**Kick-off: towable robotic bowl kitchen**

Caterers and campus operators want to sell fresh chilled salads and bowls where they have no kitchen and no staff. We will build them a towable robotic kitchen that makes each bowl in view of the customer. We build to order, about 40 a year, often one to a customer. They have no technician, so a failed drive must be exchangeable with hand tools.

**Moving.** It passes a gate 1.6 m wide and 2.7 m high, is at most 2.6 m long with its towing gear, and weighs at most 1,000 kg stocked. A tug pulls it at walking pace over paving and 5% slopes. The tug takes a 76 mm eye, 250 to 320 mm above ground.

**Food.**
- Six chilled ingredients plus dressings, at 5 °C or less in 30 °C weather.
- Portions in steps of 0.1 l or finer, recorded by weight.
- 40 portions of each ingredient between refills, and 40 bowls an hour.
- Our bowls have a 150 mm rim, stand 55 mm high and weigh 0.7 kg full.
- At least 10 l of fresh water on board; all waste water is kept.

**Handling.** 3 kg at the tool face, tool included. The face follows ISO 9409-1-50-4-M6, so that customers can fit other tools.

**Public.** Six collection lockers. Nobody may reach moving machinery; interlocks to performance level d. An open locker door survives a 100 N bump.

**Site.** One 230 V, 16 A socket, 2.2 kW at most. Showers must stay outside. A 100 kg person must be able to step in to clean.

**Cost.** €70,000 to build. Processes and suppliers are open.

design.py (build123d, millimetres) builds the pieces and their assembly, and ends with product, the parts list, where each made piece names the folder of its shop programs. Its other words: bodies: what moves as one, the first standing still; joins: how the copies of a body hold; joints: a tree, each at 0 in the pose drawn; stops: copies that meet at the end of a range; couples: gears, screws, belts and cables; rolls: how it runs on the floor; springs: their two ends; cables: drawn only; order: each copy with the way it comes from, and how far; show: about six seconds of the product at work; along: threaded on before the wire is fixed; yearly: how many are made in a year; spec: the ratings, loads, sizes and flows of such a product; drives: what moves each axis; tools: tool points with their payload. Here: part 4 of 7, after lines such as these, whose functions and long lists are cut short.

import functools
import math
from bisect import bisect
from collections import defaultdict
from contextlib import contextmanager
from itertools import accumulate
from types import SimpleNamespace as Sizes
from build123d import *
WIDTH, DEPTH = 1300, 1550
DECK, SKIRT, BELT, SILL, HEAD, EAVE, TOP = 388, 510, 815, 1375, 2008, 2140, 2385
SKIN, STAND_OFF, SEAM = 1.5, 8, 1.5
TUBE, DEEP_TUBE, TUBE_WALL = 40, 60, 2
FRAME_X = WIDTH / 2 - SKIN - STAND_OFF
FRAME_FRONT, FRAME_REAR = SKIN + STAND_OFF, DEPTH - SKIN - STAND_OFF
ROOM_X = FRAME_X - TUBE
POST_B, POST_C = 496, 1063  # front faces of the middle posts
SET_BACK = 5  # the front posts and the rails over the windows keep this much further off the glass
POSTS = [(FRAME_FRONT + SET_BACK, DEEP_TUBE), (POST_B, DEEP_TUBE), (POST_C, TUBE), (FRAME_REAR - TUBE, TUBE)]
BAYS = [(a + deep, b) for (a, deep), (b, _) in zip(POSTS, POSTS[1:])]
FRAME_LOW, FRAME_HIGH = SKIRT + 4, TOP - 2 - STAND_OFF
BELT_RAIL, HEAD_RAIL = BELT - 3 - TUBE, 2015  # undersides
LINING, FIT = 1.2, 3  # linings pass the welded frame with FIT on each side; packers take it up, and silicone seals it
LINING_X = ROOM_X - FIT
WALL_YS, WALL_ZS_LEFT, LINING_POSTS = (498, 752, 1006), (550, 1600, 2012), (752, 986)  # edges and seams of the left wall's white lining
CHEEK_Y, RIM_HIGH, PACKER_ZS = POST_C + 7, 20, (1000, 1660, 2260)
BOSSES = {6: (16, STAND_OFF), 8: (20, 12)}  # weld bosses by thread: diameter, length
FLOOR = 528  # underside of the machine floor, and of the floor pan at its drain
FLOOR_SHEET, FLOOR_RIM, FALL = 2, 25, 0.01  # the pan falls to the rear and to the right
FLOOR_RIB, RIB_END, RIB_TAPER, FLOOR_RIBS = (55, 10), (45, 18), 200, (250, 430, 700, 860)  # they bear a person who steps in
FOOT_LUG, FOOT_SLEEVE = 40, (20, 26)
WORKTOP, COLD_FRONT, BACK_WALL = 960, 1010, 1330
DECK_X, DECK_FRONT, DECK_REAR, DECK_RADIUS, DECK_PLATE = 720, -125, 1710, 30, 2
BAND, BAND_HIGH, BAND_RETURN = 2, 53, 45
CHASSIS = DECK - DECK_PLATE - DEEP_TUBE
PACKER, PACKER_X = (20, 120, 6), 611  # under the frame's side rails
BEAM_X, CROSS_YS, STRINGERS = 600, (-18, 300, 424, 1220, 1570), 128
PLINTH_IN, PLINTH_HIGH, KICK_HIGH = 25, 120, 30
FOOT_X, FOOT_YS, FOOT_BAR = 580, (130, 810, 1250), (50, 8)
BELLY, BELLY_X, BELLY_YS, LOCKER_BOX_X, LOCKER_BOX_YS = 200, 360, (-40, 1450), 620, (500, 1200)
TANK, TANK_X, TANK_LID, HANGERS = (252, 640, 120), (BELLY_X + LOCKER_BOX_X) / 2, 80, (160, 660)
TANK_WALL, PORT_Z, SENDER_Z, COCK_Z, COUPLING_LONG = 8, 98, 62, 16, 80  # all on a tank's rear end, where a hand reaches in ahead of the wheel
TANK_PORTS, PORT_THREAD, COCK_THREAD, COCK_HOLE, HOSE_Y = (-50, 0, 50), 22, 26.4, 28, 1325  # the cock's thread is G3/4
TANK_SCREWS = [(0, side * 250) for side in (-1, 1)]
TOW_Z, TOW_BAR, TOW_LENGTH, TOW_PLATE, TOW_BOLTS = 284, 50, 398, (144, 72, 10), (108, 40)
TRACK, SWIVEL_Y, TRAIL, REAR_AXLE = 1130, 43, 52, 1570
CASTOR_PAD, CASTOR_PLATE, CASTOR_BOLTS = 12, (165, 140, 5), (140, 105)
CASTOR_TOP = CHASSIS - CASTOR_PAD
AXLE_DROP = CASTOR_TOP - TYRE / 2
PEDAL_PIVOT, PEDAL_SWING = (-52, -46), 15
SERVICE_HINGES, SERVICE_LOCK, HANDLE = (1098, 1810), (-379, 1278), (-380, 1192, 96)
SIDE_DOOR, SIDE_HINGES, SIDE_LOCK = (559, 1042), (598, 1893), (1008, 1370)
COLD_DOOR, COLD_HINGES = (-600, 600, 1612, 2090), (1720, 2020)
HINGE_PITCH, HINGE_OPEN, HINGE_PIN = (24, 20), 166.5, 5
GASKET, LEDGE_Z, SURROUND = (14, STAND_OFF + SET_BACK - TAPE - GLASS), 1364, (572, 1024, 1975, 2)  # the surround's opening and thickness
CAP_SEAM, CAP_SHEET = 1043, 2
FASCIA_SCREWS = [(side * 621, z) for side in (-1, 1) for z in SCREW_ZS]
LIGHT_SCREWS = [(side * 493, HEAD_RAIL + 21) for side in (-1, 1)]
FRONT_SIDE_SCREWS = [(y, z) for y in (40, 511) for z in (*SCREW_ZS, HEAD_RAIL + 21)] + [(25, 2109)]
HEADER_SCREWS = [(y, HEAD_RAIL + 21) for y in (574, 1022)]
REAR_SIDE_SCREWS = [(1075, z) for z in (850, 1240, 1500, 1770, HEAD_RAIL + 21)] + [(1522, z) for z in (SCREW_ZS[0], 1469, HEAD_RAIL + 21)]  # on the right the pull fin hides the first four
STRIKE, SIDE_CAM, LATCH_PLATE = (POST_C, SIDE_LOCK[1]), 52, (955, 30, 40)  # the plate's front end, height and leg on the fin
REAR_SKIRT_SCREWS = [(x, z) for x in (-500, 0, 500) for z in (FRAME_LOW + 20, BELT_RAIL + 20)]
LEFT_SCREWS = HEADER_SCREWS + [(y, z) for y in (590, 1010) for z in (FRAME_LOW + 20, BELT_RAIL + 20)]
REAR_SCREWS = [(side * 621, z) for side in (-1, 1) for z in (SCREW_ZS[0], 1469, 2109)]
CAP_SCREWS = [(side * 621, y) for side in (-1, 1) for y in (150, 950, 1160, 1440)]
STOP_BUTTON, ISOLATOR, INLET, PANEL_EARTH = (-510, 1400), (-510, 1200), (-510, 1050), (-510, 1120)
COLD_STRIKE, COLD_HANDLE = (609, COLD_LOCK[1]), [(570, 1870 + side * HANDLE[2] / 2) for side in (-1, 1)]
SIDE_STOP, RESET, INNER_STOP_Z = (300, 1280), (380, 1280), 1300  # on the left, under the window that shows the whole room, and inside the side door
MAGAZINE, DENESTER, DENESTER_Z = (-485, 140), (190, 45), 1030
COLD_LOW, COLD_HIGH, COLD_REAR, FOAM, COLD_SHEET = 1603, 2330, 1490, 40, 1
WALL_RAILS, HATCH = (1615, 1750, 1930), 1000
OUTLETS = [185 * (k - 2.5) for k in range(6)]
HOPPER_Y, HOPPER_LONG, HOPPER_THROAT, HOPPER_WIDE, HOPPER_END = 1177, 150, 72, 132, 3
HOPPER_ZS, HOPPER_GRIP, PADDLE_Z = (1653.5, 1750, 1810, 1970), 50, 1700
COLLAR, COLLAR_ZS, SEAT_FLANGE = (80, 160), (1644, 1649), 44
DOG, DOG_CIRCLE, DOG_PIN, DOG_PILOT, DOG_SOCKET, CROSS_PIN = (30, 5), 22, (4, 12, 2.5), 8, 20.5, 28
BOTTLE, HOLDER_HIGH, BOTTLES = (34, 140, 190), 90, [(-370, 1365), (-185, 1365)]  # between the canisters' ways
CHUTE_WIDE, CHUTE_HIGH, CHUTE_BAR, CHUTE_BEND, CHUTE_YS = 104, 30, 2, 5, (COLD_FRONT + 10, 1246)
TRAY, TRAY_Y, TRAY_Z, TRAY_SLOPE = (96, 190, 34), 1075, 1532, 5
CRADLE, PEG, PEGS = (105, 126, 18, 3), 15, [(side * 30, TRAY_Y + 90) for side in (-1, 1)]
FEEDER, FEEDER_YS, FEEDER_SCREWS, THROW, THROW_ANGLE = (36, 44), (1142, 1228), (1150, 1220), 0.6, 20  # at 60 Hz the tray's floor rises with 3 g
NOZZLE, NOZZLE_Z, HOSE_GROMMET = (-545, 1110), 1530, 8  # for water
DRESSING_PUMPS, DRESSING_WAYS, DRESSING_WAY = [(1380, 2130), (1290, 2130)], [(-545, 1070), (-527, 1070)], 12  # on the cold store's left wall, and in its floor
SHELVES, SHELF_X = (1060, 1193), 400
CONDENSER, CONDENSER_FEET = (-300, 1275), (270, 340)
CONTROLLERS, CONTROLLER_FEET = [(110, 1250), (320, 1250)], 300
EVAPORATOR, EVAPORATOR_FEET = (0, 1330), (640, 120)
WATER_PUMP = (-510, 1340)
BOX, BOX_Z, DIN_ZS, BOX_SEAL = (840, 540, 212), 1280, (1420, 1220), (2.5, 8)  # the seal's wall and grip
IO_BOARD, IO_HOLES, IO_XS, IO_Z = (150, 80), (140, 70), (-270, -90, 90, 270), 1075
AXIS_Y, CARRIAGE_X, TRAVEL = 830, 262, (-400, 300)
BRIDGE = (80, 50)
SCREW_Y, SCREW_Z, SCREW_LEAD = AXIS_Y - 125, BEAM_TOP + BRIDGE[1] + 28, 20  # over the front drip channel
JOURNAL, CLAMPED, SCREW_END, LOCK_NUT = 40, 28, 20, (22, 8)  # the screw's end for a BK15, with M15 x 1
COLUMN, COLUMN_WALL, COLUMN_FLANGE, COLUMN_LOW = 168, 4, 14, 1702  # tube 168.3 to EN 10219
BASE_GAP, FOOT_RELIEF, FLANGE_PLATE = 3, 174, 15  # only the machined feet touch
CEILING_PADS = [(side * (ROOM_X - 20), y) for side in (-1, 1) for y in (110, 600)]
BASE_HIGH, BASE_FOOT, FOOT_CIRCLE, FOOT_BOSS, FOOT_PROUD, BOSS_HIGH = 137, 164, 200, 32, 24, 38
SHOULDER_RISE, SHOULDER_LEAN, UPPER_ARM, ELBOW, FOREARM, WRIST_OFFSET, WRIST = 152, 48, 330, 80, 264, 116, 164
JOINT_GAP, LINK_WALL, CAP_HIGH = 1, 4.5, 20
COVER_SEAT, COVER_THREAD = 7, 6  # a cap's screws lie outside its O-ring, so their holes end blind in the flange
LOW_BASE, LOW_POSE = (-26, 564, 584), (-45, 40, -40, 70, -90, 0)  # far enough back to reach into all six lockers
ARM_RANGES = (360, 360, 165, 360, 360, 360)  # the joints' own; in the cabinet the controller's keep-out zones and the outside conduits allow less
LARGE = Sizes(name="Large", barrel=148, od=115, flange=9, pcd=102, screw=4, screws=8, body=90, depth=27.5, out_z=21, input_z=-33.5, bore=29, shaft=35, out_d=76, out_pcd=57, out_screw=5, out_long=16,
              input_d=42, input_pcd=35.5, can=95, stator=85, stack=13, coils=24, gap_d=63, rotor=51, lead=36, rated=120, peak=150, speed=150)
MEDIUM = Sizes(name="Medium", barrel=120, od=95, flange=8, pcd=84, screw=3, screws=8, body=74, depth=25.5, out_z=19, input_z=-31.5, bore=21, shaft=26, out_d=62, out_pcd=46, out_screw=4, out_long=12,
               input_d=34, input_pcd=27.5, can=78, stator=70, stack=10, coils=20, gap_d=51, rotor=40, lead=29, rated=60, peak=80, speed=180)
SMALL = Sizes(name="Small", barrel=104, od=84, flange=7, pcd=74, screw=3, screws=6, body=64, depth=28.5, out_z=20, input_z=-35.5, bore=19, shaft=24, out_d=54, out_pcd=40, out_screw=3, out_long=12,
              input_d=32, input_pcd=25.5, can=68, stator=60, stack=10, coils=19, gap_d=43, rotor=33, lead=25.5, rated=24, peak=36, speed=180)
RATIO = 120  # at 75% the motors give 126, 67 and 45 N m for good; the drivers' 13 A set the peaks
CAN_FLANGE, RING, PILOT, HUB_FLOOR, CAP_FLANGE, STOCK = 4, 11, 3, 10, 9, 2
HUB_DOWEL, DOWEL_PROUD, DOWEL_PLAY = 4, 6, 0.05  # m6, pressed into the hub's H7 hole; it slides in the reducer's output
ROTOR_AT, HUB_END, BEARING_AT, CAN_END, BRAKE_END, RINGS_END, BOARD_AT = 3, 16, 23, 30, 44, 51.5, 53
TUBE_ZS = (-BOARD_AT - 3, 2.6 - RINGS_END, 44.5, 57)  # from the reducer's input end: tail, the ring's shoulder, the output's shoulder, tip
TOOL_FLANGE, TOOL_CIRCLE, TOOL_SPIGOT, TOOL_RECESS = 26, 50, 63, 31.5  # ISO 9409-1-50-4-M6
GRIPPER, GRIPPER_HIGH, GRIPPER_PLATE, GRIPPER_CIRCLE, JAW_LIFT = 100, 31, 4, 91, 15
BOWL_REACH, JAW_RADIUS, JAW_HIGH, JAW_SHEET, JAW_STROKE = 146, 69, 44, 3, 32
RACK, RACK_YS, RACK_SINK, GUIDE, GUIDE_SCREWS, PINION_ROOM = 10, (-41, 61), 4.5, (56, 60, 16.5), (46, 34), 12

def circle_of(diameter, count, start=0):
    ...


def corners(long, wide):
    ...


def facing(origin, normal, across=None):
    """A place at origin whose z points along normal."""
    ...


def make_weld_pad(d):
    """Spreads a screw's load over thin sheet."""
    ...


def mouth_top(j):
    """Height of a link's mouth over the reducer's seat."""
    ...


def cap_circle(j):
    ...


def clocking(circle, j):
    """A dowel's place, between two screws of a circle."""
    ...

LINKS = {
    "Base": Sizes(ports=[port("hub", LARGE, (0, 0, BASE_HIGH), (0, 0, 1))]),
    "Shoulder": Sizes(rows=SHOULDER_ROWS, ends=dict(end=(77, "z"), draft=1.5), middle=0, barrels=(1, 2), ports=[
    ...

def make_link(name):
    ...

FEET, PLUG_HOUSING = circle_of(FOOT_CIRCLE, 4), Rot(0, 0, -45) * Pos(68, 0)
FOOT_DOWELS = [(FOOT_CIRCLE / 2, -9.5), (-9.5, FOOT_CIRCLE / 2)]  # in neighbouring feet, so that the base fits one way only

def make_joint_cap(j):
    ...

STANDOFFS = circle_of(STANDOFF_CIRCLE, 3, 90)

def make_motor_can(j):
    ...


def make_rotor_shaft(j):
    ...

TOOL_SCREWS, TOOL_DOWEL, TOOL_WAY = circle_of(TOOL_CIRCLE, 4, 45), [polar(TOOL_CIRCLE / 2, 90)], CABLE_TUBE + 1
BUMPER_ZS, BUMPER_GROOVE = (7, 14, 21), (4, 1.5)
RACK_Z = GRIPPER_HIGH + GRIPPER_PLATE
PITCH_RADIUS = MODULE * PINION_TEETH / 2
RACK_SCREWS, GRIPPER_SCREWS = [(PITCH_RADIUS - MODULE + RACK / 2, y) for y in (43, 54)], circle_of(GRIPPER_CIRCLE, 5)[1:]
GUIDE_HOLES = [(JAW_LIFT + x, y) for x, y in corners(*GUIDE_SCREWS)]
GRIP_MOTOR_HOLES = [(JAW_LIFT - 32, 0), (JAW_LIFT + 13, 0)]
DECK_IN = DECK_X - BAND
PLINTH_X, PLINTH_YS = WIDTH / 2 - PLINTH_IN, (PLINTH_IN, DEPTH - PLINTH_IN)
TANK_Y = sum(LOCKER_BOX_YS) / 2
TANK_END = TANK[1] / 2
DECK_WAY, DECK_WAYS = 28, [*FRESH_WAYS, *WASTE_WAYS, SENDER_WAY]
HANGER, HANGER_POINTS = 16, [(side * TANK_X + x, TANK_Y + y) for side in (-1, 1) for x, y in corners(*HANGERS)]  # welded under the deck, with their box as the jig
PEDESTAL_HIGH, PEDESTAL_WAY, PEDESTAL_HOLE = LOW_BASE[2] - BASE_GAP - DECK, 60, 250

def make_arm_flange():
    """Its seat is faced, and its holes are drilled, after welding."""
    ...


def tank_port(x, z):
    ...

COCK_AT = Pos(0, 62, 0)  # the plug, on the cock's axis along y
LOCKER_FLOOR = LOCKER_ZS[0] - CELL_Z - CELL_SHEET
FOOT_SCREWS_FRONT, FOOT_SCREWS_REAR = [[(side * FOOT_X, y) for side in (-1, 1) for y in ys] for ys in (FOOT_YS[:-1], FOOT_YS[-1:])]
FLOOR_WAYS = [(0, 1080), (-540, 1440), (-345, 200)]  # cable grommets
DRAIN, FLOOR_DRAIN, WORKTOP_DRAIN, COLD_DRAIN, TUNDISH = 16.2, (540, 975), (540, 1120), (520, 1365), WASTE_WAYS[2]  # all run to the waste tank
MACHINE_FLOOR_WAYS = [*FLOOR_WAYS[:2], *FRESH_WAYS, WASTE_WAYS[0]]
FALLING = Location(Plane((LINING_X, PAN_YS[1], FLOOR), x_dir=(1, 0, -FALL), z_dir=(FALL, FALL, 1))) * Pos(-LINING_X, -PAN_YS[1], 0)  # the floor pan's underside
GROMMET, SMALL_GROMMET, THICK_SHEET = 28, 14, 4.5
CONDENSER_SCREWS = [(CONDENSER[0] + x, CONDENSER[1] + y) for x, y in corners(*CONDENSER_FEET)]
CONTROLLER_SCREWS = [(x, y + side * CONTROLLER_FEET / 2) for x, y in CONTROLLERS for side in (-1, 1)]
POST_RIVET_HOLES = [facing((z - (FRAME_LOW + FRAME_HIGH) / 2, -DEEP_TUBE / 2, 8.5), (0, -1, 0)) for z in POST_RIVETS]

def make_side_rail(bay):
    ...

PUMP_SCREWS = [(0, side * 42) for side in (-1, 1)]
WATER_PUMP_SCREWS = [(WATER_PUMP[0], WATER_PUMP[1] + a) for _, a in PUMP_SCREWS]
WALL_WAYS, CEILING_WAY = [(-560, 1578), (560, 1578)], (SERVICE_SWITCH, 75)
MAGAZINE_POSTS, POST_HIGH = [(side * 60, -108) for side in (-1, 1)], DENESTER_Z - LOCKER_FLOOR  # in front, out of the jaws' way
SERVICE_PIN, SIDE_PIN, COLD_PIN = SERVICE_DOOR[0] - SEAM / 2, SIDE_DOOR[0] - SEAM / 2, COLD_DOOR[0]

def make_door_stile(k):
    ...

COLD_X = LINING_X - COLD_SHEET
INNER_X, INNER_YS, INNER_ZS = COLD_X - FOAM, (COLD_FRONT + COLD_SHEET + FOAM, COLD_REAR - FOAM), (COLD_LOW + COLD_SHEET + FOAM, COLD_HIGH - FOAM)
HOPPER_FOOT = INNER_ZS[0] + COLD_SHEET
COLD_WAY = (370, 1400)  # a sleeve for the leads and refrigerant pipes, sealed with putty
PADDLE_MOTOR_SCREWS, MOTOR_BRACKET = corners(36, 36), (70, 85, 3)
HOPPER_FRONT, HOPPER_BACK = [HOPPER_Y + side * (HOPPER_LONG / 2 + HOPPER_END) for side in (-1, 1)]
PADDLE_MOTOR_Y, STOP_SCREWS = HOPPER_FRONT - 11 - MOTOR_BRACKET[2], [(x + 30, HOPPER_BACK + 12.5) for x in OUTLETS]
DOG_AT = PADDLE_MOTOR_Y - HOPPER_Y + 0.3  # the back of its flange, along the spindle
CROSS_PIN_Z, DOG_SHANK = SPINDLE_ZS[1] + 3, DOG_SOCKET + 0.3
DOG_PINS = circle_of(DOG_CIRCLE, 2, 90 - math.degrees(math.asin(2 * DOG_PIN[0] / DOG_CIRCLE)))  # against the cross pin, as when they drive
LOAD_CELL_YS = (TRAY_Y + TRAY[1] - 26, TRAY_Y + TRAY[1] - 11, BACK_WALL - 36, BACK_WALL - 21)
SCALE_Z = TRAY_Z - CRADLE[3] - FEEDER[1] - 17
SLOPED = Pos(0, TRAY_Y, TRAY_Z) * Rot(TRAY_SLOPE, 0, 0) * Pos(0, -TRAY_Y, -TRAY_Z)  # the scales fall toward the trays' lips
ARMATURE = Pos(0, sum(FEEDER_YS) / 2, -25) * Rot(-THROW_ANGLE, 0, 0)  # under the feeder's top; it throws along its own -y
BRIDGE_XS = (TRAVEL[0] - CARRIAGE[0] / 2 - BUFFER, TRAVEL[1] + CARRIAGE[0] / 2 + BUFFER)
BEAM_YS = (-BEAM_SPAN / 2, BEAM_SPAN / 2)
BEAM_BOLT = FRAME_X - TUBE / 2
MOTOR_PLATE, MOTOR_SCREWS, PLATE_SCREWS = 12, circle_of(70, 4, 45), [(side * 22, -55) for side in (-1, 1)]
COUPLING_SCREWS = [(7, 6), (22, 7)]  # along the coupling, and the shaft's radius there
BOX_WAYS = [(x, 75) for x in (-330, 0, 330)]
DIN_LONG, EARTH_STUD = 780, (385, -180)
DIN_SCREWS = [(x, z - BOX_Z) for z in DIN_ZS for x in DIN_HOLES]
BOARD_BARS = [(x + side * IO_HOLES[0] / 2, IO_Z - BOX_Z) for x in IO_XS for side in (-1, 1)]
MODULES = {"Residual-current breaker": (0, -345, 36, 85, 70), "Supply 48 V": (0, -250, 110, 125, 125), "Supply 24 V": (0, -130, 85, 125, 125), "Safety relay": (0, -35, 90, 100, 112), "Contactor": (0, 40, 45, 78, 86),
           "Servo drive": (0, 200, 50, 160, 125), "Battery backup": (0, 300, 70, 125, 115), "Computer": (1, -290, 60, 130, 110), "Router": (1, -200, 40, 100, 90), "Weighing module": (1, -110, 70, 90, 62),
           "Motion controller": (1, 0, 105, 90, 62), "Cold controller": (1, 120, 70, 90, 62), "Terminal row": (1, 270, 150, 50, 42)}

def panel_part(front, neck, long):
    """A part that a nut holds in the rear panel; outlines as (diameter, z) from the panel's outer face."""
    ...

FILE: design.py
def make_mains_inlet():
    return panel_part([(0, 10), (44, 10), (44, 40), (52, 40), (52, 6), (70, 6), (70, 0)], 45, 30)


# ================================================================ pieces that come in several sizes
def make_pedestal_flange():
    return make_arm_flange()


def make_side_rail_a():
    return make_side_rail(0)


def make_side_rail_b():
    return make_side_rail(1)


def make_side_rail_c():
    return make_side_rail(2)


def make_weld_pad_m6():
    return make_weld_pad(6)


def make_weld_pad_m8():
    return make_weld_pad(8)


def make_door_hinge_stile():
    return make_door_stile(0)


def make_door_latch_stile():
    return make_door_stile(1)


def make_shoulder():
    return make_link("Shoulder")


def make_upper_arm():
    return make_link("Upper arm")


def make_elbow():
    return make_link("Elbow")


def make_forearm():
    return make_link("Forearm")


def make_wrist():
    return make_link("Wrist")


def make_large_motor_can():
    return make_motor_can(LARGE)


def make_large_rotor_shaft():
    return make_rotor_shaft(LARGE)


def make_large_joint_cap():
    return make_joint_cap(LARGE)


def make_medium_motor_can():
    return make_motor_can(MEDIUM)


def make_medium_rotor_shaft():
    return make_rotor_shaft(MEDIUM)


def make_medium_joint_cap():
    return make_joint_cap(MEDIUM)


def make_small_motor_can():
    return make_motor_can(SMALL)


def make_small_rotor_shaft():
    return make_rotor_shaft(SMALL)


def make_small_joint_cap():
    return make_joint_cap(SMALL)


# ================================================================ where each copy stands, in the order of assembly
PLACES, BODIES = defaultdict(list), defaultdict(list, frame=[])
JOINS, JOINTS, STOPS, COUPLES, SPRINGS, DRIVES, TOOLS, WHEELS, CABLES, STEPS = [], [], [], [], [], [], [], [], [], [[]]
X, Y, Z = Vector(1, 0, 0), Vector(0, 1, 0), Vector(0, 0, 1)
HERE = Location()


def tidy(vector):
    return [round(v, 4) + 0 for v in vector]


def spot(place, *point):
    return tidy((place * Pos(*point)).position)


def heading(place, way=Z):
    return tidy((place * Pos(Vector(way))).position - place.position)


def copy(name, place, on="frame"):
    PLACES[name].append(place)
    BODIES[on].append(f"{name}-{len(PLACES[name])}")
    return BODIES[on][-1]


def step(names, way=None, travel=100, **more):
    """way: where they come from; a tuple of ways is a path, from their place outward."""
    moves = {"path": [tidy(move) for move in way]} if isinstance(way, tuple) else {"from": tidy(way), "travel": travel} if way else {}
    STEPS[-1].append({"put": names, **(moves if STEPS[-1] else {}), **more})


def join(name, how, *others):
    JOINS.extend([name, other, how] for other in others)


def put(name, place=HERE, way=None, travel=100, on="frame", **joins):
    """One copy, which comes along its own z unless way says otherwise."""
    new = copy(name, place, on)
    step([new], way or heading(place), travel)
    for how, others in joins.items():
        join(new, how, *([others] if isinstance(others, str) else others))
    return new


def put_all(name, place, points, z=0, travel=40, on="frame", flip=False, singly=False, **joins):
    """Copies at points of one face, in one step unless each has a way in of its own."""
    turn = Rot(180, 0, 0) if flip else HERE
    names = [copy(name, place * Pos(x, y, z) * turn, on) for x, y in points]
    for together in [[new] for new in names] if singly else [names]:
        step(together, heading(place * turn), travel)
    for how, other in joins.items():
        for new in names:
            join(new, how, other)
    return names


def put_unit(parts, way, travel=100):
    """The parts of one bought unit: (name, place, body)."""
    names = [copy(*part) for part in parts]
    step(names, way, travel)
    return names


@contextmanager
def aside(name, way, travel=100, **more):
    STEPS.append([])
    yield
    steps = STEPS.pop()
    STEPS[-1].append({"group": name, "steps": steps})
    first = len(STEPS[-1]) == 1
    step(["@" + name], None if first else way, travel, **more)


def joint(name, kind, on, moves, place, way=Z, **more):
    JOINTS.append({"name": name, "type": kind, "on": on, "moves": moves, "at": spot(place, 0, 0, 0), "axis": heading(place, way), **more})


def cable(d, finish, *points):
    """points: (body, place, point, direction), each in the coordinates of its place."""
    CABLES.append({"d": d, "finish": finish, "through": [[on, spot(place, *point), heading(place, Vector(way).normalized())] for on, place, point, way in points]})


def along_x(x, y, z):
    return Pos(x, y, z)


def along_y(x, y, z):
    return Location((x, y, z), (0, 0, 90))


def upright(x, y, z, top):
    """For a tube that stands, with its vent toward top."""
    return Location(Plane((x, y, z), x_dir=(0, 0, 1), z_dir=top))


# The skins' inner faces
FRONT = Location(Plane((0, SKIN, 0), x_dir=X, z_dir=-Y))
RIGHT = Location(Plane((WIDTH / 2 - SKIN, 0, 0), x_dir=Y, z_dir=X))
REAR = Location(Plane((0, DEPTH - SKIN, 0), x_dir=-X, z_dir=Y))
LEFT = Location(Plane((SKIN - WIDTH / 2, 0, 0), x_dir=-Y, z_dir=-X))
LEFT_FLAT = Pos(SKIN - WIDTH, 0, 0) * RIGHT  # flat panels of the right side, used on the left
FLIP = Rot(180, 0, 0)
PANEL_LUG = REAR * Pos(*PANEL_EARTH, -STAND_OFF) * Rot(0, 180, 0)


def mirrored(points):
    return [(-y, z) for y, z in points]


def lay_chassis():
    middle, z = (DECK_FRONT + DECK_REAR) / 2, CHASSIS + DEEP_TUBE / 2
    deck = put("Deck plate", Pos(0, 0, DECK - DECK_PLATE))
    ends = [put("Chassis end tube", along_x(0, y, z) * FLIP, weld=deck) for y in (DECK_FRONT + BAND + TUBE / 2, DECK_REAR - BAND - TUBE / 2)]
    longs = [put("Chassis long tube", along_y(x, middle, z) * FLIP, weld=[deck, *ends]) for x in (-BEAM_X, BEAM_X, TUBE / 2 - DECK_IN, DECK_IN - TUBE / 2)]
    crosses = [put("Chassis cross tube", along_x(0, y, z) * FLIP, weld=[deck, *longs[:2]]) for y in CROSS_YS]
    for side in (-1, 1):
        put("Chassis stringer", along_y(LOW_BASE[0] + side * STRINGERS / 2, sum(CROSS_YS[2:4]) / 2, z) * FLIP, weld=[deck, *crosses[2:4]])
    for k, side in enumerate((-1, 1)):
        for y, cross in ((SWIVEL_Y, crosses[0]), (REAR_AXLE, crosses[-1])):
            put("Castor pad", Pos(side * TRACK / 2, y, CASTOR_TOP), -Z, weld=[longs[k], cross])
    tow = facing((0, BELLY_YS[0], TOW_Z), (0, -1, 0))
    put("Tow block", tow * Pos(0, 0, -SKIN - TUBE), -Z, weld=crosses[0])
    lugs = [put("Belly lug", facing((side * (BELLY_X - SKIN) - 8 * (side > 0), y, CHASSIS), (1, 0, 0)), -Z, weld=cross) for y, cross in zip(CROSS_YS[1:4], crosses[1:]) for side in (-1, 1)]
    put("Belly box", Pos(0, sum(BELLY_YS) / 2, BELLY), -Z, 150, weld=lugs)
    for point in HANGER_POINTS:
        put("Tank hanger", Pos(*point, BELLY + SKIN), -Z, weld=deck)
    inset, z = DEEP_TUBE / 2, DECK + PLINTH_HIGH / 2
    plinth_ends = [put("Plinth end", Location((0, y, z), (0, 0, turn)), weld=deck) for y, turn in ((PLINTH_YS[0] + inset, 0), (PLINTH_YS[1] - inset, 180))]
    plinth_sides = [put("Plinth side", Location((side * (PLINTH_X - inset), DEPTH / 2, z), (0, 0, 90 * side)), weld=[deck, *plinth_ends]) for side in (-1, 1)]
    for k, side in enumerate((-1, 1)):
        put_all("Weld boss M8", HERE, [(side * FOOT_X, y) for y in FOOT_YS], DECK + PLINTH_HIGH, weld=plinth_sides[k])
        put_all("Frame packer", HERE, [(side * PACKER_X, y) for y in FOOT_YS], DECK + PLINTH_HIGH, weld=plinth_sides[k])
    pedestal = put("Pedestal", Pos(*LOW_BASE[:2], DECK), Z, 200, weld=deck)
    flange = put("Pedestal flange", Pos(*LOW_BASE) * Pos(0, 0, -FOOT_PROUD - COLUMN_FLANGE), weld=pedestal)
    put_all("Foot dowel", Pos(*LOW_BASE), FOOT_DOWELS, -FOOT_PROUD - 10, press=flange)
    put("Pedestal grommet", Pos(*LOW_BASE[:2], DECK + PEDESTAL_WAY) * facing((0, COLUMN / 2 - THICK_SHEET, 0), (0, 1, 0)), snap=pedestal)
    z = DECK - DECK_PLATE - 2 - BAND_HIGH / 2
    for k, (side, y, turn) in enumerate(((-1, DECK_FRONT, 0), (1, DECK_REAR, 180))):
        put("End band", Location((0, y, z), (0, 0, turn)), Y * side, glue=ends[k])
        put("Side band", facing((side * DECK_IN, middle, z), (side, 0, 0)), glue=longs[2 + k])
        put("End kick strip", facing((0, PLINTH_YS[k], DECK + KICK_HIGH / 2), (0, side, 0)), glue=plinth_ends[k])
        put("Side kick strip", facing((side * PLINTH_X, DEPTH / 2, DECK + KICK_HIGH / 2), (side, 0, 0)), glue=plinth_sides[k])
        under, kind = Pos(side * TANK_X, TANK_Y, BELLY), ("fresh", "waste")[k]
        tank, cock = under * Pos(0, 0, SKIN), f"{kind} cock"
        with aside(f"tank {k + 1}", -Z, 190):
            put("Tank box", under)
            put("Water tank", tank, travel=150)
            for x in TANK_PORTS:  # the hoses of one tank do not fit the other
                put(("Water coupling", "Waste coupling")[k], tank * tank_port(x, PORT_Z), travel=50)
            at = tank * Pos(0, TANK_END, COCK_Z)
            body, plug = put_unit([("Drain cock", at, "frame"), ("Drain cock plug", at * COCK_AT, cock)], Y, 50)
            joint(cock, "hinge", "frame", cock, at * COCK_AT, range=[0, 90], holds_by=[plug, body])
            STOPS.extend({"joint": cock, "at": a, "between": [plug, body]} for a in (0, 90))
            put_all("Button screw M6x8, thread lock", under, TANK_SCREWS, flip=True)
        put_all("Button screw M8x25", under, corners(*HANGERS), flip=True)
    put_all("Deck grommet", HERE, DECK_WAYS, DECK - DECK_PLATE, snap=deck)
    with aside("drawbar", -Y):
        foot = put("Drawbar plate", tow)
        bar = put("Drawbar", along_y(0, BELLY_YS[0] - TOW_PLATE[2] - TOW_LENGTH / 2, TOW_Z) * FLIP, -Y, weld=foot)
        end = put("Drawbar end", tow * Pos(0, 0, TOW_PLATE[2] + TOW_LENGTH), weld=bar)
        put("Tow eye", tow * Pos(0, 0, TOW_PLATE[2] + TOW_LENGTH + 6), weld=end)
    put_all("Button screw M8x25", tow, corners(*TOW_BOLTS), TOW_PLATE[2])
    for hand, side in (("left", -1), ("right", 1)):
        for end, y, trail in (("front", SWIVEL_Y, TRAIL), ("rear", REAR_AXLE, 0)):
            top, wheel, fork_body = Pos(side * TRACK / 2, y, CASTOR_TOP), f"{hand} {end} wheel", f"{hand} fork" if trail else "frame"
            axle, kind = top * facing((0, trail, -AXLE_DROP), (1, 0, 0)), "Swivel castor" if trail else "Fixed castor"
            parts = [("Castor tyre", axle, wheel), ("Castor rim", axle, wheel), (f"{kind} fork", top, fork_body)]
            names = put_unit(parts + [("Swivel castor plate", top, "frame"), ("Swivel castor pedal", top, f"{hand} pedal")] * bool(trail), -Z)
            for a, b in corners(*CASTOR_BOLTS):
                put("Cap screw M10x16", top * Pos(a, b, -CASTOR_PLATE[2]) * FLIP, (Z * -25, X * math.copysign(25, a), Z * -300))
            if trail:
                joint(f"{hand} swivel", "hinge", "frame", fork_body, top)
                joint(f"{hand} brake pedal", "hinge", fork_body, f"{hand} pedal", top * Pos(0, *PEDAL_PIVOT), X, range=[0, PEDAL_SWING], holds_by=[names[4], names[2]])
            joint(wheel, "hinge", fork_body, wheel, axle)
            WHEELS.append([wheel, names[0]])

def lay_frame():
    """The welded stainless frame, with its linings."""
    members = []  # (copy, its box), to find what a boss or pad stands on

    def member(name, place, low, high, way, **joins):
        members.append((put(name, place, way, **joins), low, high))
        return members[-1][0]

    def under(place):
        point = spot(place, 0, 0, -1)
        return next(name for name, low, high in members if all(a <= v <= b for a, v, b in zip(low, point, high)))

    walls, middle = {}, (FRAME_LOW + FRAME_HIGH) / 2
    heights = (FRAME_LOW, BELT_RAIL, HEAD_RAIL, FRAME_HIGH - TUBE)
    vented = lambda screwed: HERE if screwed else FLIP  # holes that take no screw look down

    def side_wall(side):
        x, posts = side * (FRAME_X - TUBE / 2), []
        for k, (y, deep) in enumerate(POSTS):
            rails = []
            for z in [z for z in heights if k and (side, k, z) != (1, 2, BELT_RAIL)]:
                (front, rear), less = BAYS[k - 1], SET_BACK / 2 * ((k, z) == (1, HEAD_RAIL))
                place = along_y(x - side * less, (front + rear) / 2, z + TUBE / 2 - less) * vented(z == BELT_RAIL and k != 2)
                rails.append(member("Window rail" if less else f"Side rail {'ABC'[k - 1]}", place, (x - 20, front, z), (x + 20, rear, z + TUBE), Y, weld=posts[-1]))
            name, back = ("Corner post" if side > 0 else "Front post", "Deep post", "Post", "Post")[k], SET_BACK * (k == 0)
            posts.append(member(name, upright(x - side * back / 2, y + deep / 2, middle, X * -side), (x - 20, y - back, FRAME_LOW), (x + 20, y + deep, FRAME_HIGH), Y, weld=rails))
        walls[side] = posts

    side_wall(-1)
    across = []
    rear_heights = (FRAME_LOW, BELT_RAIL, COLD_LOW - TUBE, EAVE - TUBE, FRAME_HIGH - TUBE)
    for k, name, y, z in [(0, "Cross rail", FRAME_FRONT, z) for z in heights] + [(0, "Locker rail", FRAME_FRONT, LOCKER_FLOOR - TUBE)] + [(3, "Cross rail", FRAME_REAR - TUBE, z) for z in rear_heights]:
        across.append((k, member(name, along_x(0, y + TUBE / 2 + SET_BACK * ((k, z) == (0, HEAD_RAIL)), z + TUBE / 2) * vented(name == "Locker rail" or (k, z) == (0, BELT_RAIL)), (-ROOM_X, y, z), (ROOM_X, y + TUBE, z + TUBE), X, weld=walls[-1][k])))
    with aside("right wall", X):
        side_wall(1)
    for k, rail in across:
        join(rail, "weld", walls[1][k])
    rail_at = lambda x, y, z: under(Pos(x, y, z + TUBE / 2))
    bar = put("Foot bar", Pos(0, FOOT_YS[-1], FLOOR - FOOT_BAR[1]), -Z, weld=[rail_at(side * BEAM_BOLT, FOOT_YS[-1], FRAME_LOW) for side in (-1, 1)])
    sleeves = []
    for x, y in FOOT_SCREWS_FRONT:
        lug = put("Foot lug", Location((x, y, FLOOR - FOOT_BAR[1]), (0, 0, 180 * (x < 0))), -Z, weld=rail_at(math.copysign(BEAM_BOLT, x), y, FRAME_LOW))
        sleeves.append(put("Foot sleeve", Pos(x, y, FLOOR), weld=lug))
    ribs = [put("Floor rib", FALLING * facing((0, y, 0), (0, -1, 0)), -Z, weld=[rail_at(side * BEAM_BOLT, y, FRAME_LOW) for side in (-1, 1)]) for y in FLOOR_RIBS]
    surround = put("Door surround", RIGHT * Pos(0, 0, -STAND_OFF - SURROUND[3]), X, weld=[*walls[1][1:3], rail_at(BEAM_BOLT, 800, HEAD_RAIL)])
    studs = [put("Lining post", upright(-BEAM_BOLT, y, (BELT_RAIL + TUBE + HEAD_RAIL) / 2, -X), -X, weld=[rail_at(-BEAM_BOLT, y, z) for z in (BELT_RAIL, HEAD_RAIL)]) for y in LINING_POSTS]
    for hole in POST_RIVET_HOLES:
        put("Post rivet", PLACES["Corner post"][0] * hole, travel=20, press=walls[1][0])
    with aside("floor pan", (Z * 100, Y * 10, Z * 1850)):
        floor_pan = put("Floor pan", FALLING)
        put("Floor gully", FALLING * Pos(*FLOOR_DRAIN, FLOOR_SHEET), -Z, weld=floor_pan)
    join(floor_pan, "weld", *ribs, *sleeves)
    floor = put("Machine floor", Pos(0, 0, FLOOR), travel=1900, weld=bar)
    put_all("Weld pad M8", HERE, CONDENSER_SCREWS, FLOOR + LINING, weld=floor)
    put_all("Weld pad M6", HERE, CONTROLLER_SCREWS, FLOOR + LINING, weld=floor)
    middle_posts = [walls[side][2] for side in (-1, 1)]
    with aside("worktop", Z, 1900):
        worktop = put("Worktop")
        put("Worktop side", facing((LINING_X - LINING, 0, 0), (1, 0, 0)), weld=worktop)
    join(worktop, "weld", floor, floor_pan)
    put("Worktop rim", Pos(0, 0, WORKTOP + RIM_HIGH / 2), weld=worktop)
    with aside("back wall", Z, 1450):
        wall = put("Back wall", BACK)
        put("Scale rail", way=-Y, weld=wall)
        put_all("Weld pad M6", BACK, WATER_PUMP_SCREWS, 0, flip=True, weld=wall)
        shelves = [put("Shelf", Pos(SHELF_X + 90, 0, z), -Y, weld=wall) for z in SHELVES]
        stile = put("Shelf stile", facing((SHELF_X + 180, COLD_FRONT + 4, 0), (1, 0, 0)), weld=shelves)
        cheeks = [put("Cheek", facing((x, 0, 0), (1, 0, 0)), X * side, weld=wall) for side, x in ((-1, -LINING_X), (1, LINING_X - LINING))]
    join(worktop, "weld", wall, stile, *cheeks)
    with aside("electrical box", Y, 260):
        box = put("Electrical box", BOX_AT)
        put_all("Weld pad M6", BOX_AT, [*DIN_SCREWS, EARTH_STUD], LINING, 220, weld=box)
        put_all("Board bar", BOX_AT, BOARD_BARS, LINING, 220, weld=box)
    join(box, "weld", wall)
    with aside("cold shell", Z, 800):
        shell = put("Cold shell")
        sides = [put("Cold side", facing((x, 0, 0), (1, 0, 0)), X * side, weld=shell) for side, x in ((-1, -LINING_X), (1, COLD_X))]
        for x in OUTLETS:
            put("Chute", Pos(x, 0, COLD_LOW - CHUTE_HIGH / 2), -Z, weld=shell)
        bracket = put("Nozzle bracket", way=-Z, weld=shell)
        for z in WALL_RAILS:
            put("Wall rail", COLD_FACE * Pos(0, z), weld=shell)
    join(wall, "weld", shell)
    for side, cheek, skin, post in zip((-1, 1), cheeks, sides, middle_posts):
        for z in PACKER_ZS:
            put("Lining packer", facing((side * LINING_X, POST_C + TUBE / 2, z), (side, 0, 0)), -Y, weld=[post, cheek if z < COLD_LOW else skin])
    locker_rail = across[4][1]
    with aside("magazine", Z * 1, 60):
        base = put("Magazine base", Pos(*MAGAZINE, LOCKER_FLOOR))
        put_all("Magazine post", Pos(*MAGAZINE, LOCKER_FLOOR), MAGAZINE_POSTS, weld=base)
    join(base, "weld", locker_rail)
    side_screws = FRONT_SIDE_SCREWS + REAR_SIDE_SCREWS
    set_back = (walls[-1][0], walls[1][0], rail_at(0, FRAME_FRONT + TUBE / 2, HEAD_RAIL))
    for face, points in ((FRONT, FASCIA_SCREWS + LIGHT_SCREWS), (RIGHT, side_screws + HEADER_SCREWS), (LEFT, mirrored(side_screws + LEFT_SCREWS)), (REAR, REAR_SCREWS + REAR_SKIRT_SCREWS), (Pos(0, 0, TOP - CAP_SHEET), CAP_SCREWS)):
        bearers = {point: under(face * Pos(*point, -STAND_OFF)) for point in points}
        for kind, back in (("Weld boss M6", 0), ("Long weld boss M6", SET_BACK)):
            if some := [point for point in points if (bearers[point] in set_back) == bool(back)]:
                for name, point in zip(put_all(kind, face, some, -STAND_OFF - back), some):
                    join(name, "weld", bearers[point])
    for side, face in ((-1, LEFT), (1, RIGHT)):  # the right one backs the side door's strike
        put("Weld pad M6", face * Pos(side * STRIKE[0], STRIKE[1], -STAND_OFF), weld=walls[side][2])
    put("Weld pad M6", REAR * Pos(*COLD_STRIKE, -STAND_OFF), weld=walls[-1][3])  # the cold door's strike
    beam_feet = [(side * BEAM_BOLT, AXIS_Y + y) for side in (-1, 1) for y in BEAM_YS]
    for name, point in zip(put_all("Weld boss M8", HERE, beam_feet, HEAD_RAIL + TUBE), beam_feet):
        join(name, "weld", rail_at(*point, HEAD_RAIL))
    pads = {}
    for face, pin, zs in ((FRONT, SERVICE_PIN, (*SERVICE_HINGES, SILL + 40, HEAD - 40)), (RIGHT, SIDE_PIN, SIDE_HINGES), (REAR, COLD_PIN, COLD_HINGES)):
        for z in zs:
            at = face * Pos(pin - HINGE_PITCH[0] / 2, z, -STAND_OFF)
            back = SET_BACK * (face is FRONT)
            pads[z] = put("Deep tapped pad" if back else "Tapped pad", at * Pos(0, 0, -back), weld=under(at))
    for x, y in CEILING_PADS:
        put("Tapped pad", along_y(x, y, HEAD_RAIL), -Z, weld=rail_at(math.copysign(BEAM_BOLT, x), y, HEAD_RAIL))
    return Sizes(floor=floor, worktop=worktop, wall=wall, box=box, shell=shell, bracket=bracket, sides=sides, pads=pads, pan=floor_pan, surround=surround, rail_at=rail_at, studs=studs, posts=walls)


BACK = facing((0, BACK_WALL + LINING, 0), (0, -1, 0))
BOX_AT = Location(Plane((0, BACK_WALL + LINING, BOX_Z), x_dir=-X, z_dir=Y))
COLD_FACE = facing((0, COLD_FRONT, 0), (0, -1, 0))
PUMP_WALL = facing((COLD_SHEET - INNER_X, 0, 0), (1, 0, 0))


def din_place(name, shift=0):
    rail, x, *_ = MODULES[name]
    return BOX_AT * Pos(x + shift, DIN_ZS[rail] - BOX_Z, LINING + STAND_OFF)


def board_place(k):
    return BOX_AT * Pos(IO_XS[k], IO_Z - BOX_Z, LINING + STAND_OFF)


def trapped_drain(place, sheet, from_above, from_below):
    put("Drain trap", place, from_below, 30, press=put("Drain", place, from_above, 80, glue=sheet))


def through_side_door(x, y):
    """The last moves of a way out, low in the room."""
    return X * (430 - x), Y * (sum(SIDE_DOOR) / 2 - y), X * 300


def lay_services(frame):
    put_all("Cap screw M8x20", HERE, FOOT_SCREWS_REAR, FLOOR + LINING, 70, singly=True)
    put_all("Cap screw M8x45", HERE, FOOT_SCREWS_FRONT, FLOOR + FOOT_SLEEVE[1], 70, singly=True)
    for turn in (0, 180):
        half = FALLING * Pos(*LOW_BASE[:2], FLOOR_SHEET) * Rot(0, 0, turn)
        put("Pedestal cover", half, heading(half, Y), 130, glue=frame.pan)
    put("Tundish", Pos(*TUNDISH, FLOOR + LINING), travel=60, glue=frame.floor)
    trapped_drain(Pos(*WORKTOP_DRAIN, WORKTOP), frame.worktop, (Z * 75, X * -200, Z * 25, Y * -300, Z * 1450), (Z * -145, Y * 500))
    for y, backing in zip(WALL_YS, ([frame.posts[-1][1], frame.studs[0]], frame.studs)):
        for name, lift in (("Lower lining", [Z * FLOOR_RIM]), ("Upper lining", [])):
            put(name, facing((-ROOM_X, y - WALL_YS[0], 0), (1, 0, 0)), (*lift, X * 5, Y * -20, X * 60, Z * 1900), glue=backing)
    put("Lining strip", facing((-ROOM_X, 0, 0), (1, 0, 0)), Z, 1900, glue=[frame.posts[-1][2], frame.rail_at(-BEAM_BOLT, 1030, BELT_RAIL)])
    put("Front lining", facing((0, FRAME_FRONT + TUBE + LINING, 0), (0, -1, 0)), (Z * 26, Y * 250, Z * 1900), glue=[frame.rail_at(0, FRAME_FRONT + 20, z) for z in (BELT_RAIL, LOCKER_FLOOR - TUBE)])
    for hand, side in (("Left", -1), ("Right", 1)):
        lining = put(f"{hand} window lining", HERE, (Z * 500, X * (-90 * side), Z * 1500), glue=[frame.posts[side][0], frame.rail_at(side * BEAM_BOLT, 300, BELT_RAIL)])
        for point in (SIDE_STOP, RESET) * (side < 0):
            put("Small grommet", facing((-ROOM_X - 0.3, *point), (1, 0, 0)), snap=lining)
    join(bead := copy("Floor seal", FALLING), "glue", frame.pan)
    step([bead], in_place="poured")
    put_all("Grommet", Pos(0, 0, FLOOR), MACHINE_FLOOR_WAYS, snap=frame.floor)
    put_all("Deck grommet", FALLING, FLOOR_WAYS[2:], snap=frame.pan)
    put_all("Grommet", BACK, WALL_WAYS, snap=frame.wall)
    put_all("Hose grommet", Pos(0, 0, NOZZLE_Z), [NOZZLE], travel=20, snap=frame.bracket)
    for side in (-1, 1):
        for x, z in BOX_WAYS:
            put("Grommet", BOX_AT * facing((x, side * (BOX[1] / 2 - LINING), z), (0, side, 0)), travel=30, snap=frame.box)
    at = Pos(*CONDENSER, FLOOR + LINING + BOSSES[8][1])
    put("Condensing unit", at, (Z * 14, Y * 500))
    put_all("Button screw M8x12, thread lock", at, corners(*CONDENSER_FEET), 2, singly=True)
    for at in [Pos(*at, FLOOR + LINING + STAND_OFF) for at in CONTROLLERS]:
        put("Arm controller", at, (Z * 40, Y * 500))
    put_all("Button screw M6x8, thread lock", HERE, CONTROLLER_SCREWS, FLOOR + LINING + STAND_OFF + 2, 150)
    rails = put_all("DIN rail", BOX_AT, [(0, z - BOX_Z) for z in DIN_ZS], LINING + STAND_OFF, 250)
    put_all("Button screw M6x8, thread lock", BOX_AT, DIN_SCREWS, LINING + STAND_OFF + 1, 250)
    put("Earth lug", BOX_AT * Pos(*EARTH_STUD, LINING + STAND_OFF), travel=250)
    put("Button screw M6x8, thread lock", BOX_AT * Pos(*EARTH_STUD, LINING + STAND_OFF + 1), travel=250)
    for name, shift in [(name, 0) for name in MODULES] + [("Contactor", 55)]:
        put(name, din_place(name, shift), travel=250, snap=rails[MODULES[name][0]])
    for k in range(len(IO_XS)):
        put("Output board", board_place(k), travel=250)
        put_all("Button screw M3x6, thread lock", board_place(k), corners(*IO_HOLES), 1.6, 250)
    put("Box seal", BOX_AT, press=frame.box)
    put("Water pump", BACK * Pos(*WATER_PUMP, LINING))
    put_all("Button screw M6x12", BACK, WATER_PUMP_SCREWS, LINING + 3, 110)


def lay_cold_store(frame):
    floor = put("Floor insulation", travel=800, glue=frame.shell)
    front = put("Front insulation", travel=750, glue=frame.shell)
    sides = [put("Side insulation", Pos(x, 0, 0), travel=750, glue=skin) for x, skin in zip((-COLD_X, INNER_X), frame.sides)]
    with aside("liner", Z, 750):
        liner = put("Cold liner")
        walls = [put("Liner side", facing((x, 0, 0), (1, 0, 0)), X * side, weld=liner) for side, x in ((-1, -INNER_X), (1, INNER_X - COLD_SHEET))]
        top = put("Liner roof", Pos(0, 0, INNER_ZS[1] - COLD_SHEET), weld=[liner, *walls])
        at = Pos(*EVAPORATOR, INNER_ZS[1] - COLD_SHEET)
        put_all("Weld boss M6", at, corners(*EVAPORATOR_FEET), flip=True, weld=top)
        put("Evaporator", at * Pos(0, 0, -STAND_OFF), Y, 300)
        put_all("Button screw M6x8, thread lock", at, corners(*EVAPORATOR_FEET), -STAND_OFF - 2, flip=True)
        collars = [put("Outlet collar", Location(Plane((x, HOPPER_Y, sum(COLLAR_ZS) / 2), x_dir=Z, z_dir=Y)), (Z * 20, Y * 420), weld=liner) for x in OUTLETS]
        for x in OUTLETS:
            put("Motor bracket", Pos(x, 0), (Z * 20, Y * 420), weld=liner)
        put_all("Weld boss M6", HERE, STOP_SCREWS, HOPPER_FOOT, weld=liner)
        put_all("Weld boss M6", PUMP_WALL, [(y, z + a) for y, z in DRESSING_PUMPS for _, a in PUMP_SCREWS], weld=walls[0])
        put_all("Bottle holder", HERE, BOTTLES, HOPPER_FOOT + HOLDER_HIGH / 2, weld=liner)
        put("Temperature probe", facing((INNER_X - COLD_SHEET, 1380, 1850), (-1, 0, 0)), Y, glue=walls[1])
    join(liner, "glue", floor, front)
    put("Roof insulation", glue=[top, *sides])
    put("Cold sleeve", Pos(*COLD_WAY, HOPPER_FOOT), travel=50, glue=liner)
    put_all("Dressing nozzle", HERE, DRESSING_WAYS, HOPPER_FOOT, 60, press=liner)
    for point in DRESSING_PUMPS:
        put("Dressing pump", PUMP_WALL * Pos(*point, STAND_OFF), (X * 15, Z * -220, Y * 300))
        put_all("Button screw M6x8, thread lock", PUMP_WALL * Pos(*point, STAND_OFF), PUMP_SCREWS, 3, 110)
    for x, collar in zip(OUTLETS, collars):
        put("Outlet boot", Pos(x, HOPPER_Y), (Z * 65, Y * 480), press=collar)
    trapped_drain(Pos(*COLD_DRAIN, HOPPER_FOOT), liner, Z, -Z)
    rear = put("Rear insulation", travel=800, glue=[frame.shell, *sides])
    for k, x in enumerate(OUTLETS, 1):
        name, axis = f"dispenser {k}", Location(Plane((x, HOPPER_Y, PADDLE_Z), x_dir=-X, z_dir=Y))
        motor = axis * Pos(0, 0, PADDLE_MOTOR_Y - HOPPER_Y)
        drive = put_unit([("Paddle motor", motor, "frame"), ("Paddle motor shaft", motor, name)], (Z * 120, Y * 480))
        put_all("Button screw M4x8, thread lock", motor, PADDLE_MOTOR_SCREWS, MOTOR_BRACKET[2], 110)
        with aside(f"dog {k}", Y, 480):
            dog = put("Drive dog", axis * Pos(0, 0, DOG_AT), on=name)
            put_all("Locating pin", axis, DOG_PINS, DOG_AT, 20, name, press=dog)
        join(dog, "glue", drive[1])
        with aside(name, (Y * 25, Z * 12, Y * 480)):  # through the cold door, as for filling and washing
            back = put("Hopper back", facing((x, HOPPER_BACK, 0), (0, -1, 0)))
            sides_of = [put("Hopper side", Location((x, HOPPER_Y, 0), (0, 0, turn)), -Y, weld=back) for turn in (0, 180)]
            face = put("Hopper front", facing((x, HOPPER_FRONT + HOPPER_END, 0), (0, -1, 0)), weld=sides_of)
            put("Spindle bush", axis * Pos(0, 0, HOPPER_BACK - HOPPER_Y), press=back)
            wheel = put("Paddle wheel", axis, Z, 360, name)
            spindle = put("Paddle spindle", axis, -Y, 200, name, press=wheel)
            put("Cross pin", axis * facing((0, -CROSS_PIN / 2, CROSS_PIN_Z), (0, 1, 0)), travel=40, on=name, press=spindle)
        put("Thumb screw", Pos(*STOP_SCREWS[k - 1], HOPPER_FOOT + STAND_OFF), travel=20)
        join(liner, "rests", back, face)
        joint(name, "hinge", "frame", name, axis)
        DRIVES.append({"joint": name, "by": drive, "rated": 3, "peak": 6, "speed": 180})
        under, feeder = SLOPED * Pos(x, 0, TRAY_Z - CRADLE[3]), f"feeder {k}"
        with aside(f"scale {k}", heading(SLOPED, -Y), 330):
            put("Load cell", SLOPED * Pos(x, 0, SCALE_Z))
            shaker = put_unit([("Feeder base", under, "frame"), ("Feeder top", under, feeder)], heading(SLOPED))
            put_all("Button screw M4x12, thread lock", under, [(0, y) for y in LOAD_CELL_YS[:2]], 4 - FEEDER[1], 60)
            cradle = put("Tray cradle", under, on=feeder)
            put_all("Countersunk screw M4x12, thread lock", under, [(0, y) for y in FEEDER_SCREWS], CRADLE[3], 50, feeder)
            magnets = put_all("Tray magnet", under, PEGS, on=feeder, flip=True, glue=cradle)
        joint(feeder, "slide", "frame", feeder, under * ARMATURE, -Y, range=[-THROW, THROW])
        DRIVES.append({"joint": feeder, "by": shaker, "rated": 30, "peak": 50, "speed": 230})
        put_all("Button screw M4x12, thread lock", SLOPED * Pos(x, 0, SCALE_Z), [(0, y) for y in LOAD_CELL_YS[2:]], -3, flip=True)
        with aside(f"tray {k}", (Vector(heading(SLOPED)) * 4, Vector(heading(SLOPED, -Y)) * 300)):
            tray = put("Tray", SLOPED * Pos(x, 0, TRAY_Z), on=feeder)
            for peg, magnet in zip(put_all("Tray peg", SLOPED * Pos(x, 0, TRAY_Z), PEGS, on=feeder, flip=True, weld=tray), magnets):
                join(peg, "magnet", magnet)
    for point in BOTTLES:
        put("Dressing bottle", Pos(*point, HOPPER_FOOT), (Z * (HOLDER_HIGH + 5), Y * 300), rests=liner)
    put("Rail strip", COLD_FACE * Pos(0, WALL_RAILS[0], STAND_OFF))
    put_all("Button screw M5x8", COLD_FACE, [(x, WALL_RAILS[0]) for x in OUTLETS], STAND_OFF + SKIN)
    put("Hatch", COLD_FACE * Pos(0, 0, STAND_OFF))
    put_all("Rail strip", COLD_FACE, [(0, z) for z in WALL_RAILS[1:]], STAND_OFF + SKIN)
    put_all("Button screw M5x8", COLD_FACE, [(x, z) for x in OUTLETS for z in WALL_RAILS[1:]], STAND_OFF + 2 * SKIN)
    return rear

def lay_arm(arm, base, pose, ground):
    """Six joints from the base out. The drives of J1, J2 and J4 ride in the link that they move."""
    q = pose
    turn = base * Rot(0, 0, q[0])
    shoulder = turn * Location(Plane((0, 0, BASE_HIGH + JOINT_GAP), x_dir=Z, z_dir=Y))
    upper = turn * Pos(SHOULDER_LEAN, 0, BASE_HIGH + JOINT_GAP + SHOULDER_RISE) * Rot(0, q[1], 0) * Location(Plane((0, 0, 0), x_dir=Z, z_dir=-X))
    elbow = upper * Pos(UPPER_ARM, 0, 0) * Rot(0, q[2], 0)
    forearm = elbow * Pos(ELBOW + JOINT_GAP, 0, 0) * Rot(q[3], 0, 0)
    wrist = forearm * Pos(FOREARM, WRIST_OFFSET, 0) * Rot(0, q[4], 0)
    flange = wrist * Pos(WRIST + JOINT_GAP, 0, 0) * Rot(q[5], 0, 0) * Location(Plane((0, 0, 0), x_dir=-Z, z_dir=X))
    at = dict(zip((*LINKS, "Flange"), (base, shoulder, upper, elbow, forearm, wrist, flange)))
    on = {link: f"{arm} {link.lower()}" for link in at} | {"Base": ground}
    port_at = lambda link, k: flange * FLIP if link == "Flange" else at[link] * LINKS[link].ports[k].at
    # For each joint: the link and mouth that hold its drive, the link and hub on its output, a place on its axis, and the axis
    chain = [("Shoulder", 0, "Base", 0, base, Z), ("Upper arm", 0, "Shoulder", 1, upper, Y), ("Upper arm", 2, "Elbow", 0, elbow, Y), ("Forearm", 0, "Elbow", 2, forearm, X), ("Forearm", 1, "Wrist", 0, wrist, Y), ("Wrist", 2, "Flange", 0, flange, Z)]
    size = [LINKS[link].ports[k].size for link, k, *_ in chain]
    seat = [port_at(link, k) * Pos(0, 0, -mouth_top(j)) for (link, k, *_), j in zip(chain, size)]
    output = [port_at(link, k) * FLIP * Pos(0, 0, PILOT - j.out_z) for (_, _, link, k, *_), j in zip(chain, size)]
    cast = {}

    def link(name, way=Z, travel=60):
        """Its dowels are pressed in while it lies bare on the press's anvil, so that no bearing takes the force."""
        with aside(f"{arm} {name.lower()} with dowels", way, travel):
            cast[name] = put({"Base": "Arm base", "Flange": "Tool flange"}.get(name, name), at[name], on=on[name])
            for n, ((holder, _, driven, *_), j) in enumerate(zip(chain, size)):
                if holder == name:
                    put_all("Cartridge dowel", seat[n], clocking(j.pcd, j), -CAN_FLANGE - 6, 30, on[name], press=cast[name])
                if driven == name:
                    put_all("Hub dowel", output[n], clocking(j.out_pcd, j), j.out_z + DOWEL_PROUD, 20, on[name], True, press=cast[name])
            if name == "Flange":
                put_all("Dowel 6x12", flange, TOOL_DOWEL, TOOL_FLANGE - 6.5, on=on[name], press=cast[name])

    def drive(n):
        j, m, home, driven, name = size[n], seat[n], on[chain[n][0]], on[chain[n][2]], f"{arm} J{n + 1}"
        spin, out, back, behind = f"{name} rotor", heading(m), heading(m, -Z), m * Pos(0, 0, j.input_z)
        with aside(f"{name} cartridge", out, 140):
            can = put(f"{j.name} motor can", m, on=home)
            bearing = behind * Pos(0, 0, -BEARING_AT - 5)
            inner, outer = put_unit([("Tail bearing inner ring", bearing, spin), ("Tail bearing outer ring", bearing, home)], out, 80)
            stator = put(f"{j.name} stator", m, travel=70, on=home, glue=can)
            with aside(f"{name} reducer", out, 110):
                _, wheel, wave = put_unit([(f"{j.name} reducer housing", m, home), (f"{j.name} reducer output", output[n], driven), (f"{j.name} wave generator", m, spin)], None)
                with aside(f"{name} rotor", back, 30):
                    shaft = put(f"{j.name} rotor shaft", m, on=spin)
                    rotor = put(f"{j.name} rotor", m, back, 60, spin, glue=shaft)
                put_all("Cap screw M3x20, thread lock", behind, circle_of(j.input_pcd, 3), -HUB_END, 60, spin, True)
                sleeve = put("Cable tube", output[n] * Pos(0, 0, j.input_z), back, 130, driven, glue=wheel)
                put("Tube grommet", output[n] * Pos(0, 0, j.input_z + TUBE_ZS[3]), travel=15, on=driven, press=sleeve)
            brake = "Large brake" if j is LARGE else "Brake"
            _, disc = put_unit([(f"{brake} body", behind * Pos(0, 0, -CAN_END), home), (f"{brake} disc", behind * Pos(0, 0, -CAN_END), spin)], back, 50)
            put_all("Standoff", behind, STANDOFFS, -CAN_END - 3, 40, home, True)
            rings = behind * Pos(0, 0, -RINGS_END)
            put("Motor encoder ring", rings, back, 30, spin, glue=shaft)
            put("Output encoder ring", rings, back, 30, driven, glue=sleeve)
            board = put("Driver board", behind * Pos(0, 0, -BOARD_AT) * FLIP, on=home)
            put("Tube bush", behind * Pos(0, 0, -BOARD_AT - 1.6) * FLIP, travel=20, on=home, press=board)
            put_all("Button screw M3x6, thread lock", behind, STANDOFFS, -BOARD_AT - 1.6, 20, home, True)
        join(shaft, "press", inner)
        join(shaft, "glue", disc)
        join(can, "glue", outer)
        put_all(f"Cap screw M{j.screw}x20" + ", thread lock" * (j.screw == 3), m, circle_of(j.pcd, j.screws), j.flange, 45, home)
        put(f"{j.name} joint seal", m, travel=30, on=home, press=cast[chain[n][0]])
        links = list(on.values())
        joint(name, "hinge", links[n], links[n + 1], *chain[n][4:], range=[-ARM_RANGES[n] - q[n], ARM_RANGES[n] - q[n]])
        joint(spin, "hinge", home, spin, m)
        COUPLES.append({"follows": spin, "drive": name, "ratio": -RATIO, "between": [wave, wheel], "unit": True})
        DRIVES.append({"joint": name, "by": [stator, rotor], "rated": j.rated, "peak": j.peak, "speed": j.speed, "brake": True})

    def hub_screws(n):
        j = size[n]
        put_all(f"Cap screw M{j.out_screw}x{j.out_long}", output[n], circle_of(j.out_pcd, j.screws), j.out_z - PILOT + HUB_FLOOR, 180, on[chain[n][2]])

    link("Upper arm")
    drive(1)
    drive(2)
    link("Shoulder", heading(seat[1]))
    hub_screws(1)
    drive(0)
    link("Base", heading(seat[0]))
    hub_screws(0)
    put("Arm socket", base * PLUG_HOUSING * Pos(0, 0, BASE_HIGH - 16), heading(base, -Z), 150, ground, glue=cast["Base"])
    with aside(f"{arm} forearm", heading(seat[2]), 20):
        link("Forearm")
        drive(3)
        drive(4)
        link("Elbow", heading(seat[3]))
        hub_screws(3)
        link("Wrist", heading(seat[4]))
        hub_screws(4)
        drive(5)
        link("Flange", heading(flange), 100)
        hub_screws(5)
        lay_gripper(arm, flange * Pos(0, 0, TOOL_FLANGE), on["Flange"], cast["Flange"])
    hub_screws(2)
    for name, casting in LINKS.items():
        for k, p in enumerate(casting.ports):
            if p.kind == "cap":
                with aside(f"{arm} {name.lower()} cap {k}", heading(at[name] * p.at), 30):
                    cap = put(f"{p.size.name} joint cap", at[name] * p.at, on=on[name])
                    put(f"{p.size.name} cap ring", at[name] * p.at * Pos(0, 0, -3), heading(at[name] * p.at, -Z), 15, on[name], snap=cap)
                put_all("Cover screw", at[name] * p.at, circle_of(cap_circle(p.size), 3), COVER_SEAT, 35, on[name])
    return Sizes(name=arm, at=at, on=on, size=size, seat=seat, chain=chain)


def lay_gripper(arm, at, hand, flange):
    name, axis = f"{arm} gripper", at * Pos(JAW_LIFT, 0, 0)
    base = put("Gripper base", at, on=hand)
    put_all("Cap screw M6x16", at, TOOL_SCREWS, 6, 50, hand)
    put("Grip converter", at * Pos(0, 0, 6), travel=40, on=hand, glue=base)
    for z in BUMPER_ZS:
        put("Gripper bumper", at * Pos(0, 0, z), travel=40, on=hand, snap=base)
    with aside(name, heading(at), 40):
        put("Gripper plate", at * Pos(0, 0, GRIPPER_HIGH), on=hand)
        motor = axis * Pos(0, 0, GRIPPER_HIGH)
        drive = put_unit([("Grip motor", motor, hand), ("Grip motor shaft", motor, f"{name} pinion")], heading(at, -Z), 30)
        put_all("Button screw M3x6, thread lock", at, GRIP_MOTOR_HOLES, GRIPPER_HIGH - 3, 30, hand, True)
        pinion = put("Pinion", axis * Pos(0, 0, RACK_Z + 0.3), on=f"{name} pinion", glue=drive[1])
    put_all("Button screw M3x10", at, GRIPPER_SCREWS, RACK_Z, 30, hand)
    racks = []
    for k, turn in enumerate((0, 180)):
        jaw_body, side = f"{arm} jaw {k + 1}", axis * Rot(0, 0, turn)
        with aside(jaw_body, (Vector(heading(side, X)) * 3, Vector(heading(side, Y)) * 150)):
            jaw = put("Jaw", side, on=jaw_body)
            lip = axis * Pos(JAW_HIGH / 2 + k * JAW_SHEET, 0, BOWL_REACH) * Location(Plane((0, 0, 0), x_dir=Y * (1 - 2 * k), z_dir=X * (1 - 2 * k)))
            put("Jaw lip", lip, heading(at, X), on=jaw_body, weld=jaw)
            racks.append(put("Rack", side * Pos(0, 0, RACK_Z), heading(at, -Z), on=jaw_body))
            put_all("Cap screw M4x16", side, RACK_SCREWS, RACK_Z + RACK_SINK, 30, jaw_body, True)
            put_all("Nut M4", side, RACK_SCREWS, RACK_Z + RACK + JAW_SHEET, 12, jaw_body)
        joint(jaw_body, "slide", hand, jaw_body, side, Y, range=[0, JAW_STROKE])
    put("Rack guide", axis * Pos(0, 0, RACK_Z), (Vector(heading(at)) * 12, Vector(heading(at, X)) * 80), on=hand)
    put_all("Cap screw M3x20, thread lock", at, GUIDE_HOLES, RACK_Z + GUIDE[2], 30, hand)
    joint(name, "hinge", hand, f"{name} pinion", axis, range=[0, round(math.degrees(JAW_STROKE / PITCH_RADIUS), 1)])
    COUPLES.extend({"follows": f"{arm} jaw {k + 1}", "drive": name, "ratio": math.radians(PITCH_RADIUS), "between": [rack, pinion]} for k, rack in enumerate(racks))
    DRIVES.append({"joint": name, "by": drive, "rated": 1.1, "peak": 2, "speed": 160})
    TOOLS.append({"on": flange, "at": spot(at, 0, 0, 0), "payload_kg": 3})  # at the flange, the gripper included; a full bowl of 0.7 hangs by its rim on the jaws' lips


OVERHEAD_BASE = Pos(CARRIAGE_X, AXIS_Y, COLUMN_LOW - BASE_GAP) * FLIP * Rot(0, 0, 45)
SCREW_AXIS = facing((0, SCREW_Y, SCREW_Z), (1, 0, 0))
SERVO_AT = SCREW_AXIS * Pos(0, 0, BRIDGE_XS[1] + BRIDGE[0] + MOTOR_PLATE)
COUPLING_AT = SCREW_AXIS * Pos(0, 0, BRIDGE_XS[1] + JOURNAL + SCREW_END - 13.5)


def coupling_screw(k):
    along, radius = COUPLING_SCREWS[k]
    put("Set screw M5x8, thread lock", COUPLING_AT * facing((0, radius + 8, along), (0, 1, 0)), travel=30, on="ball screw")
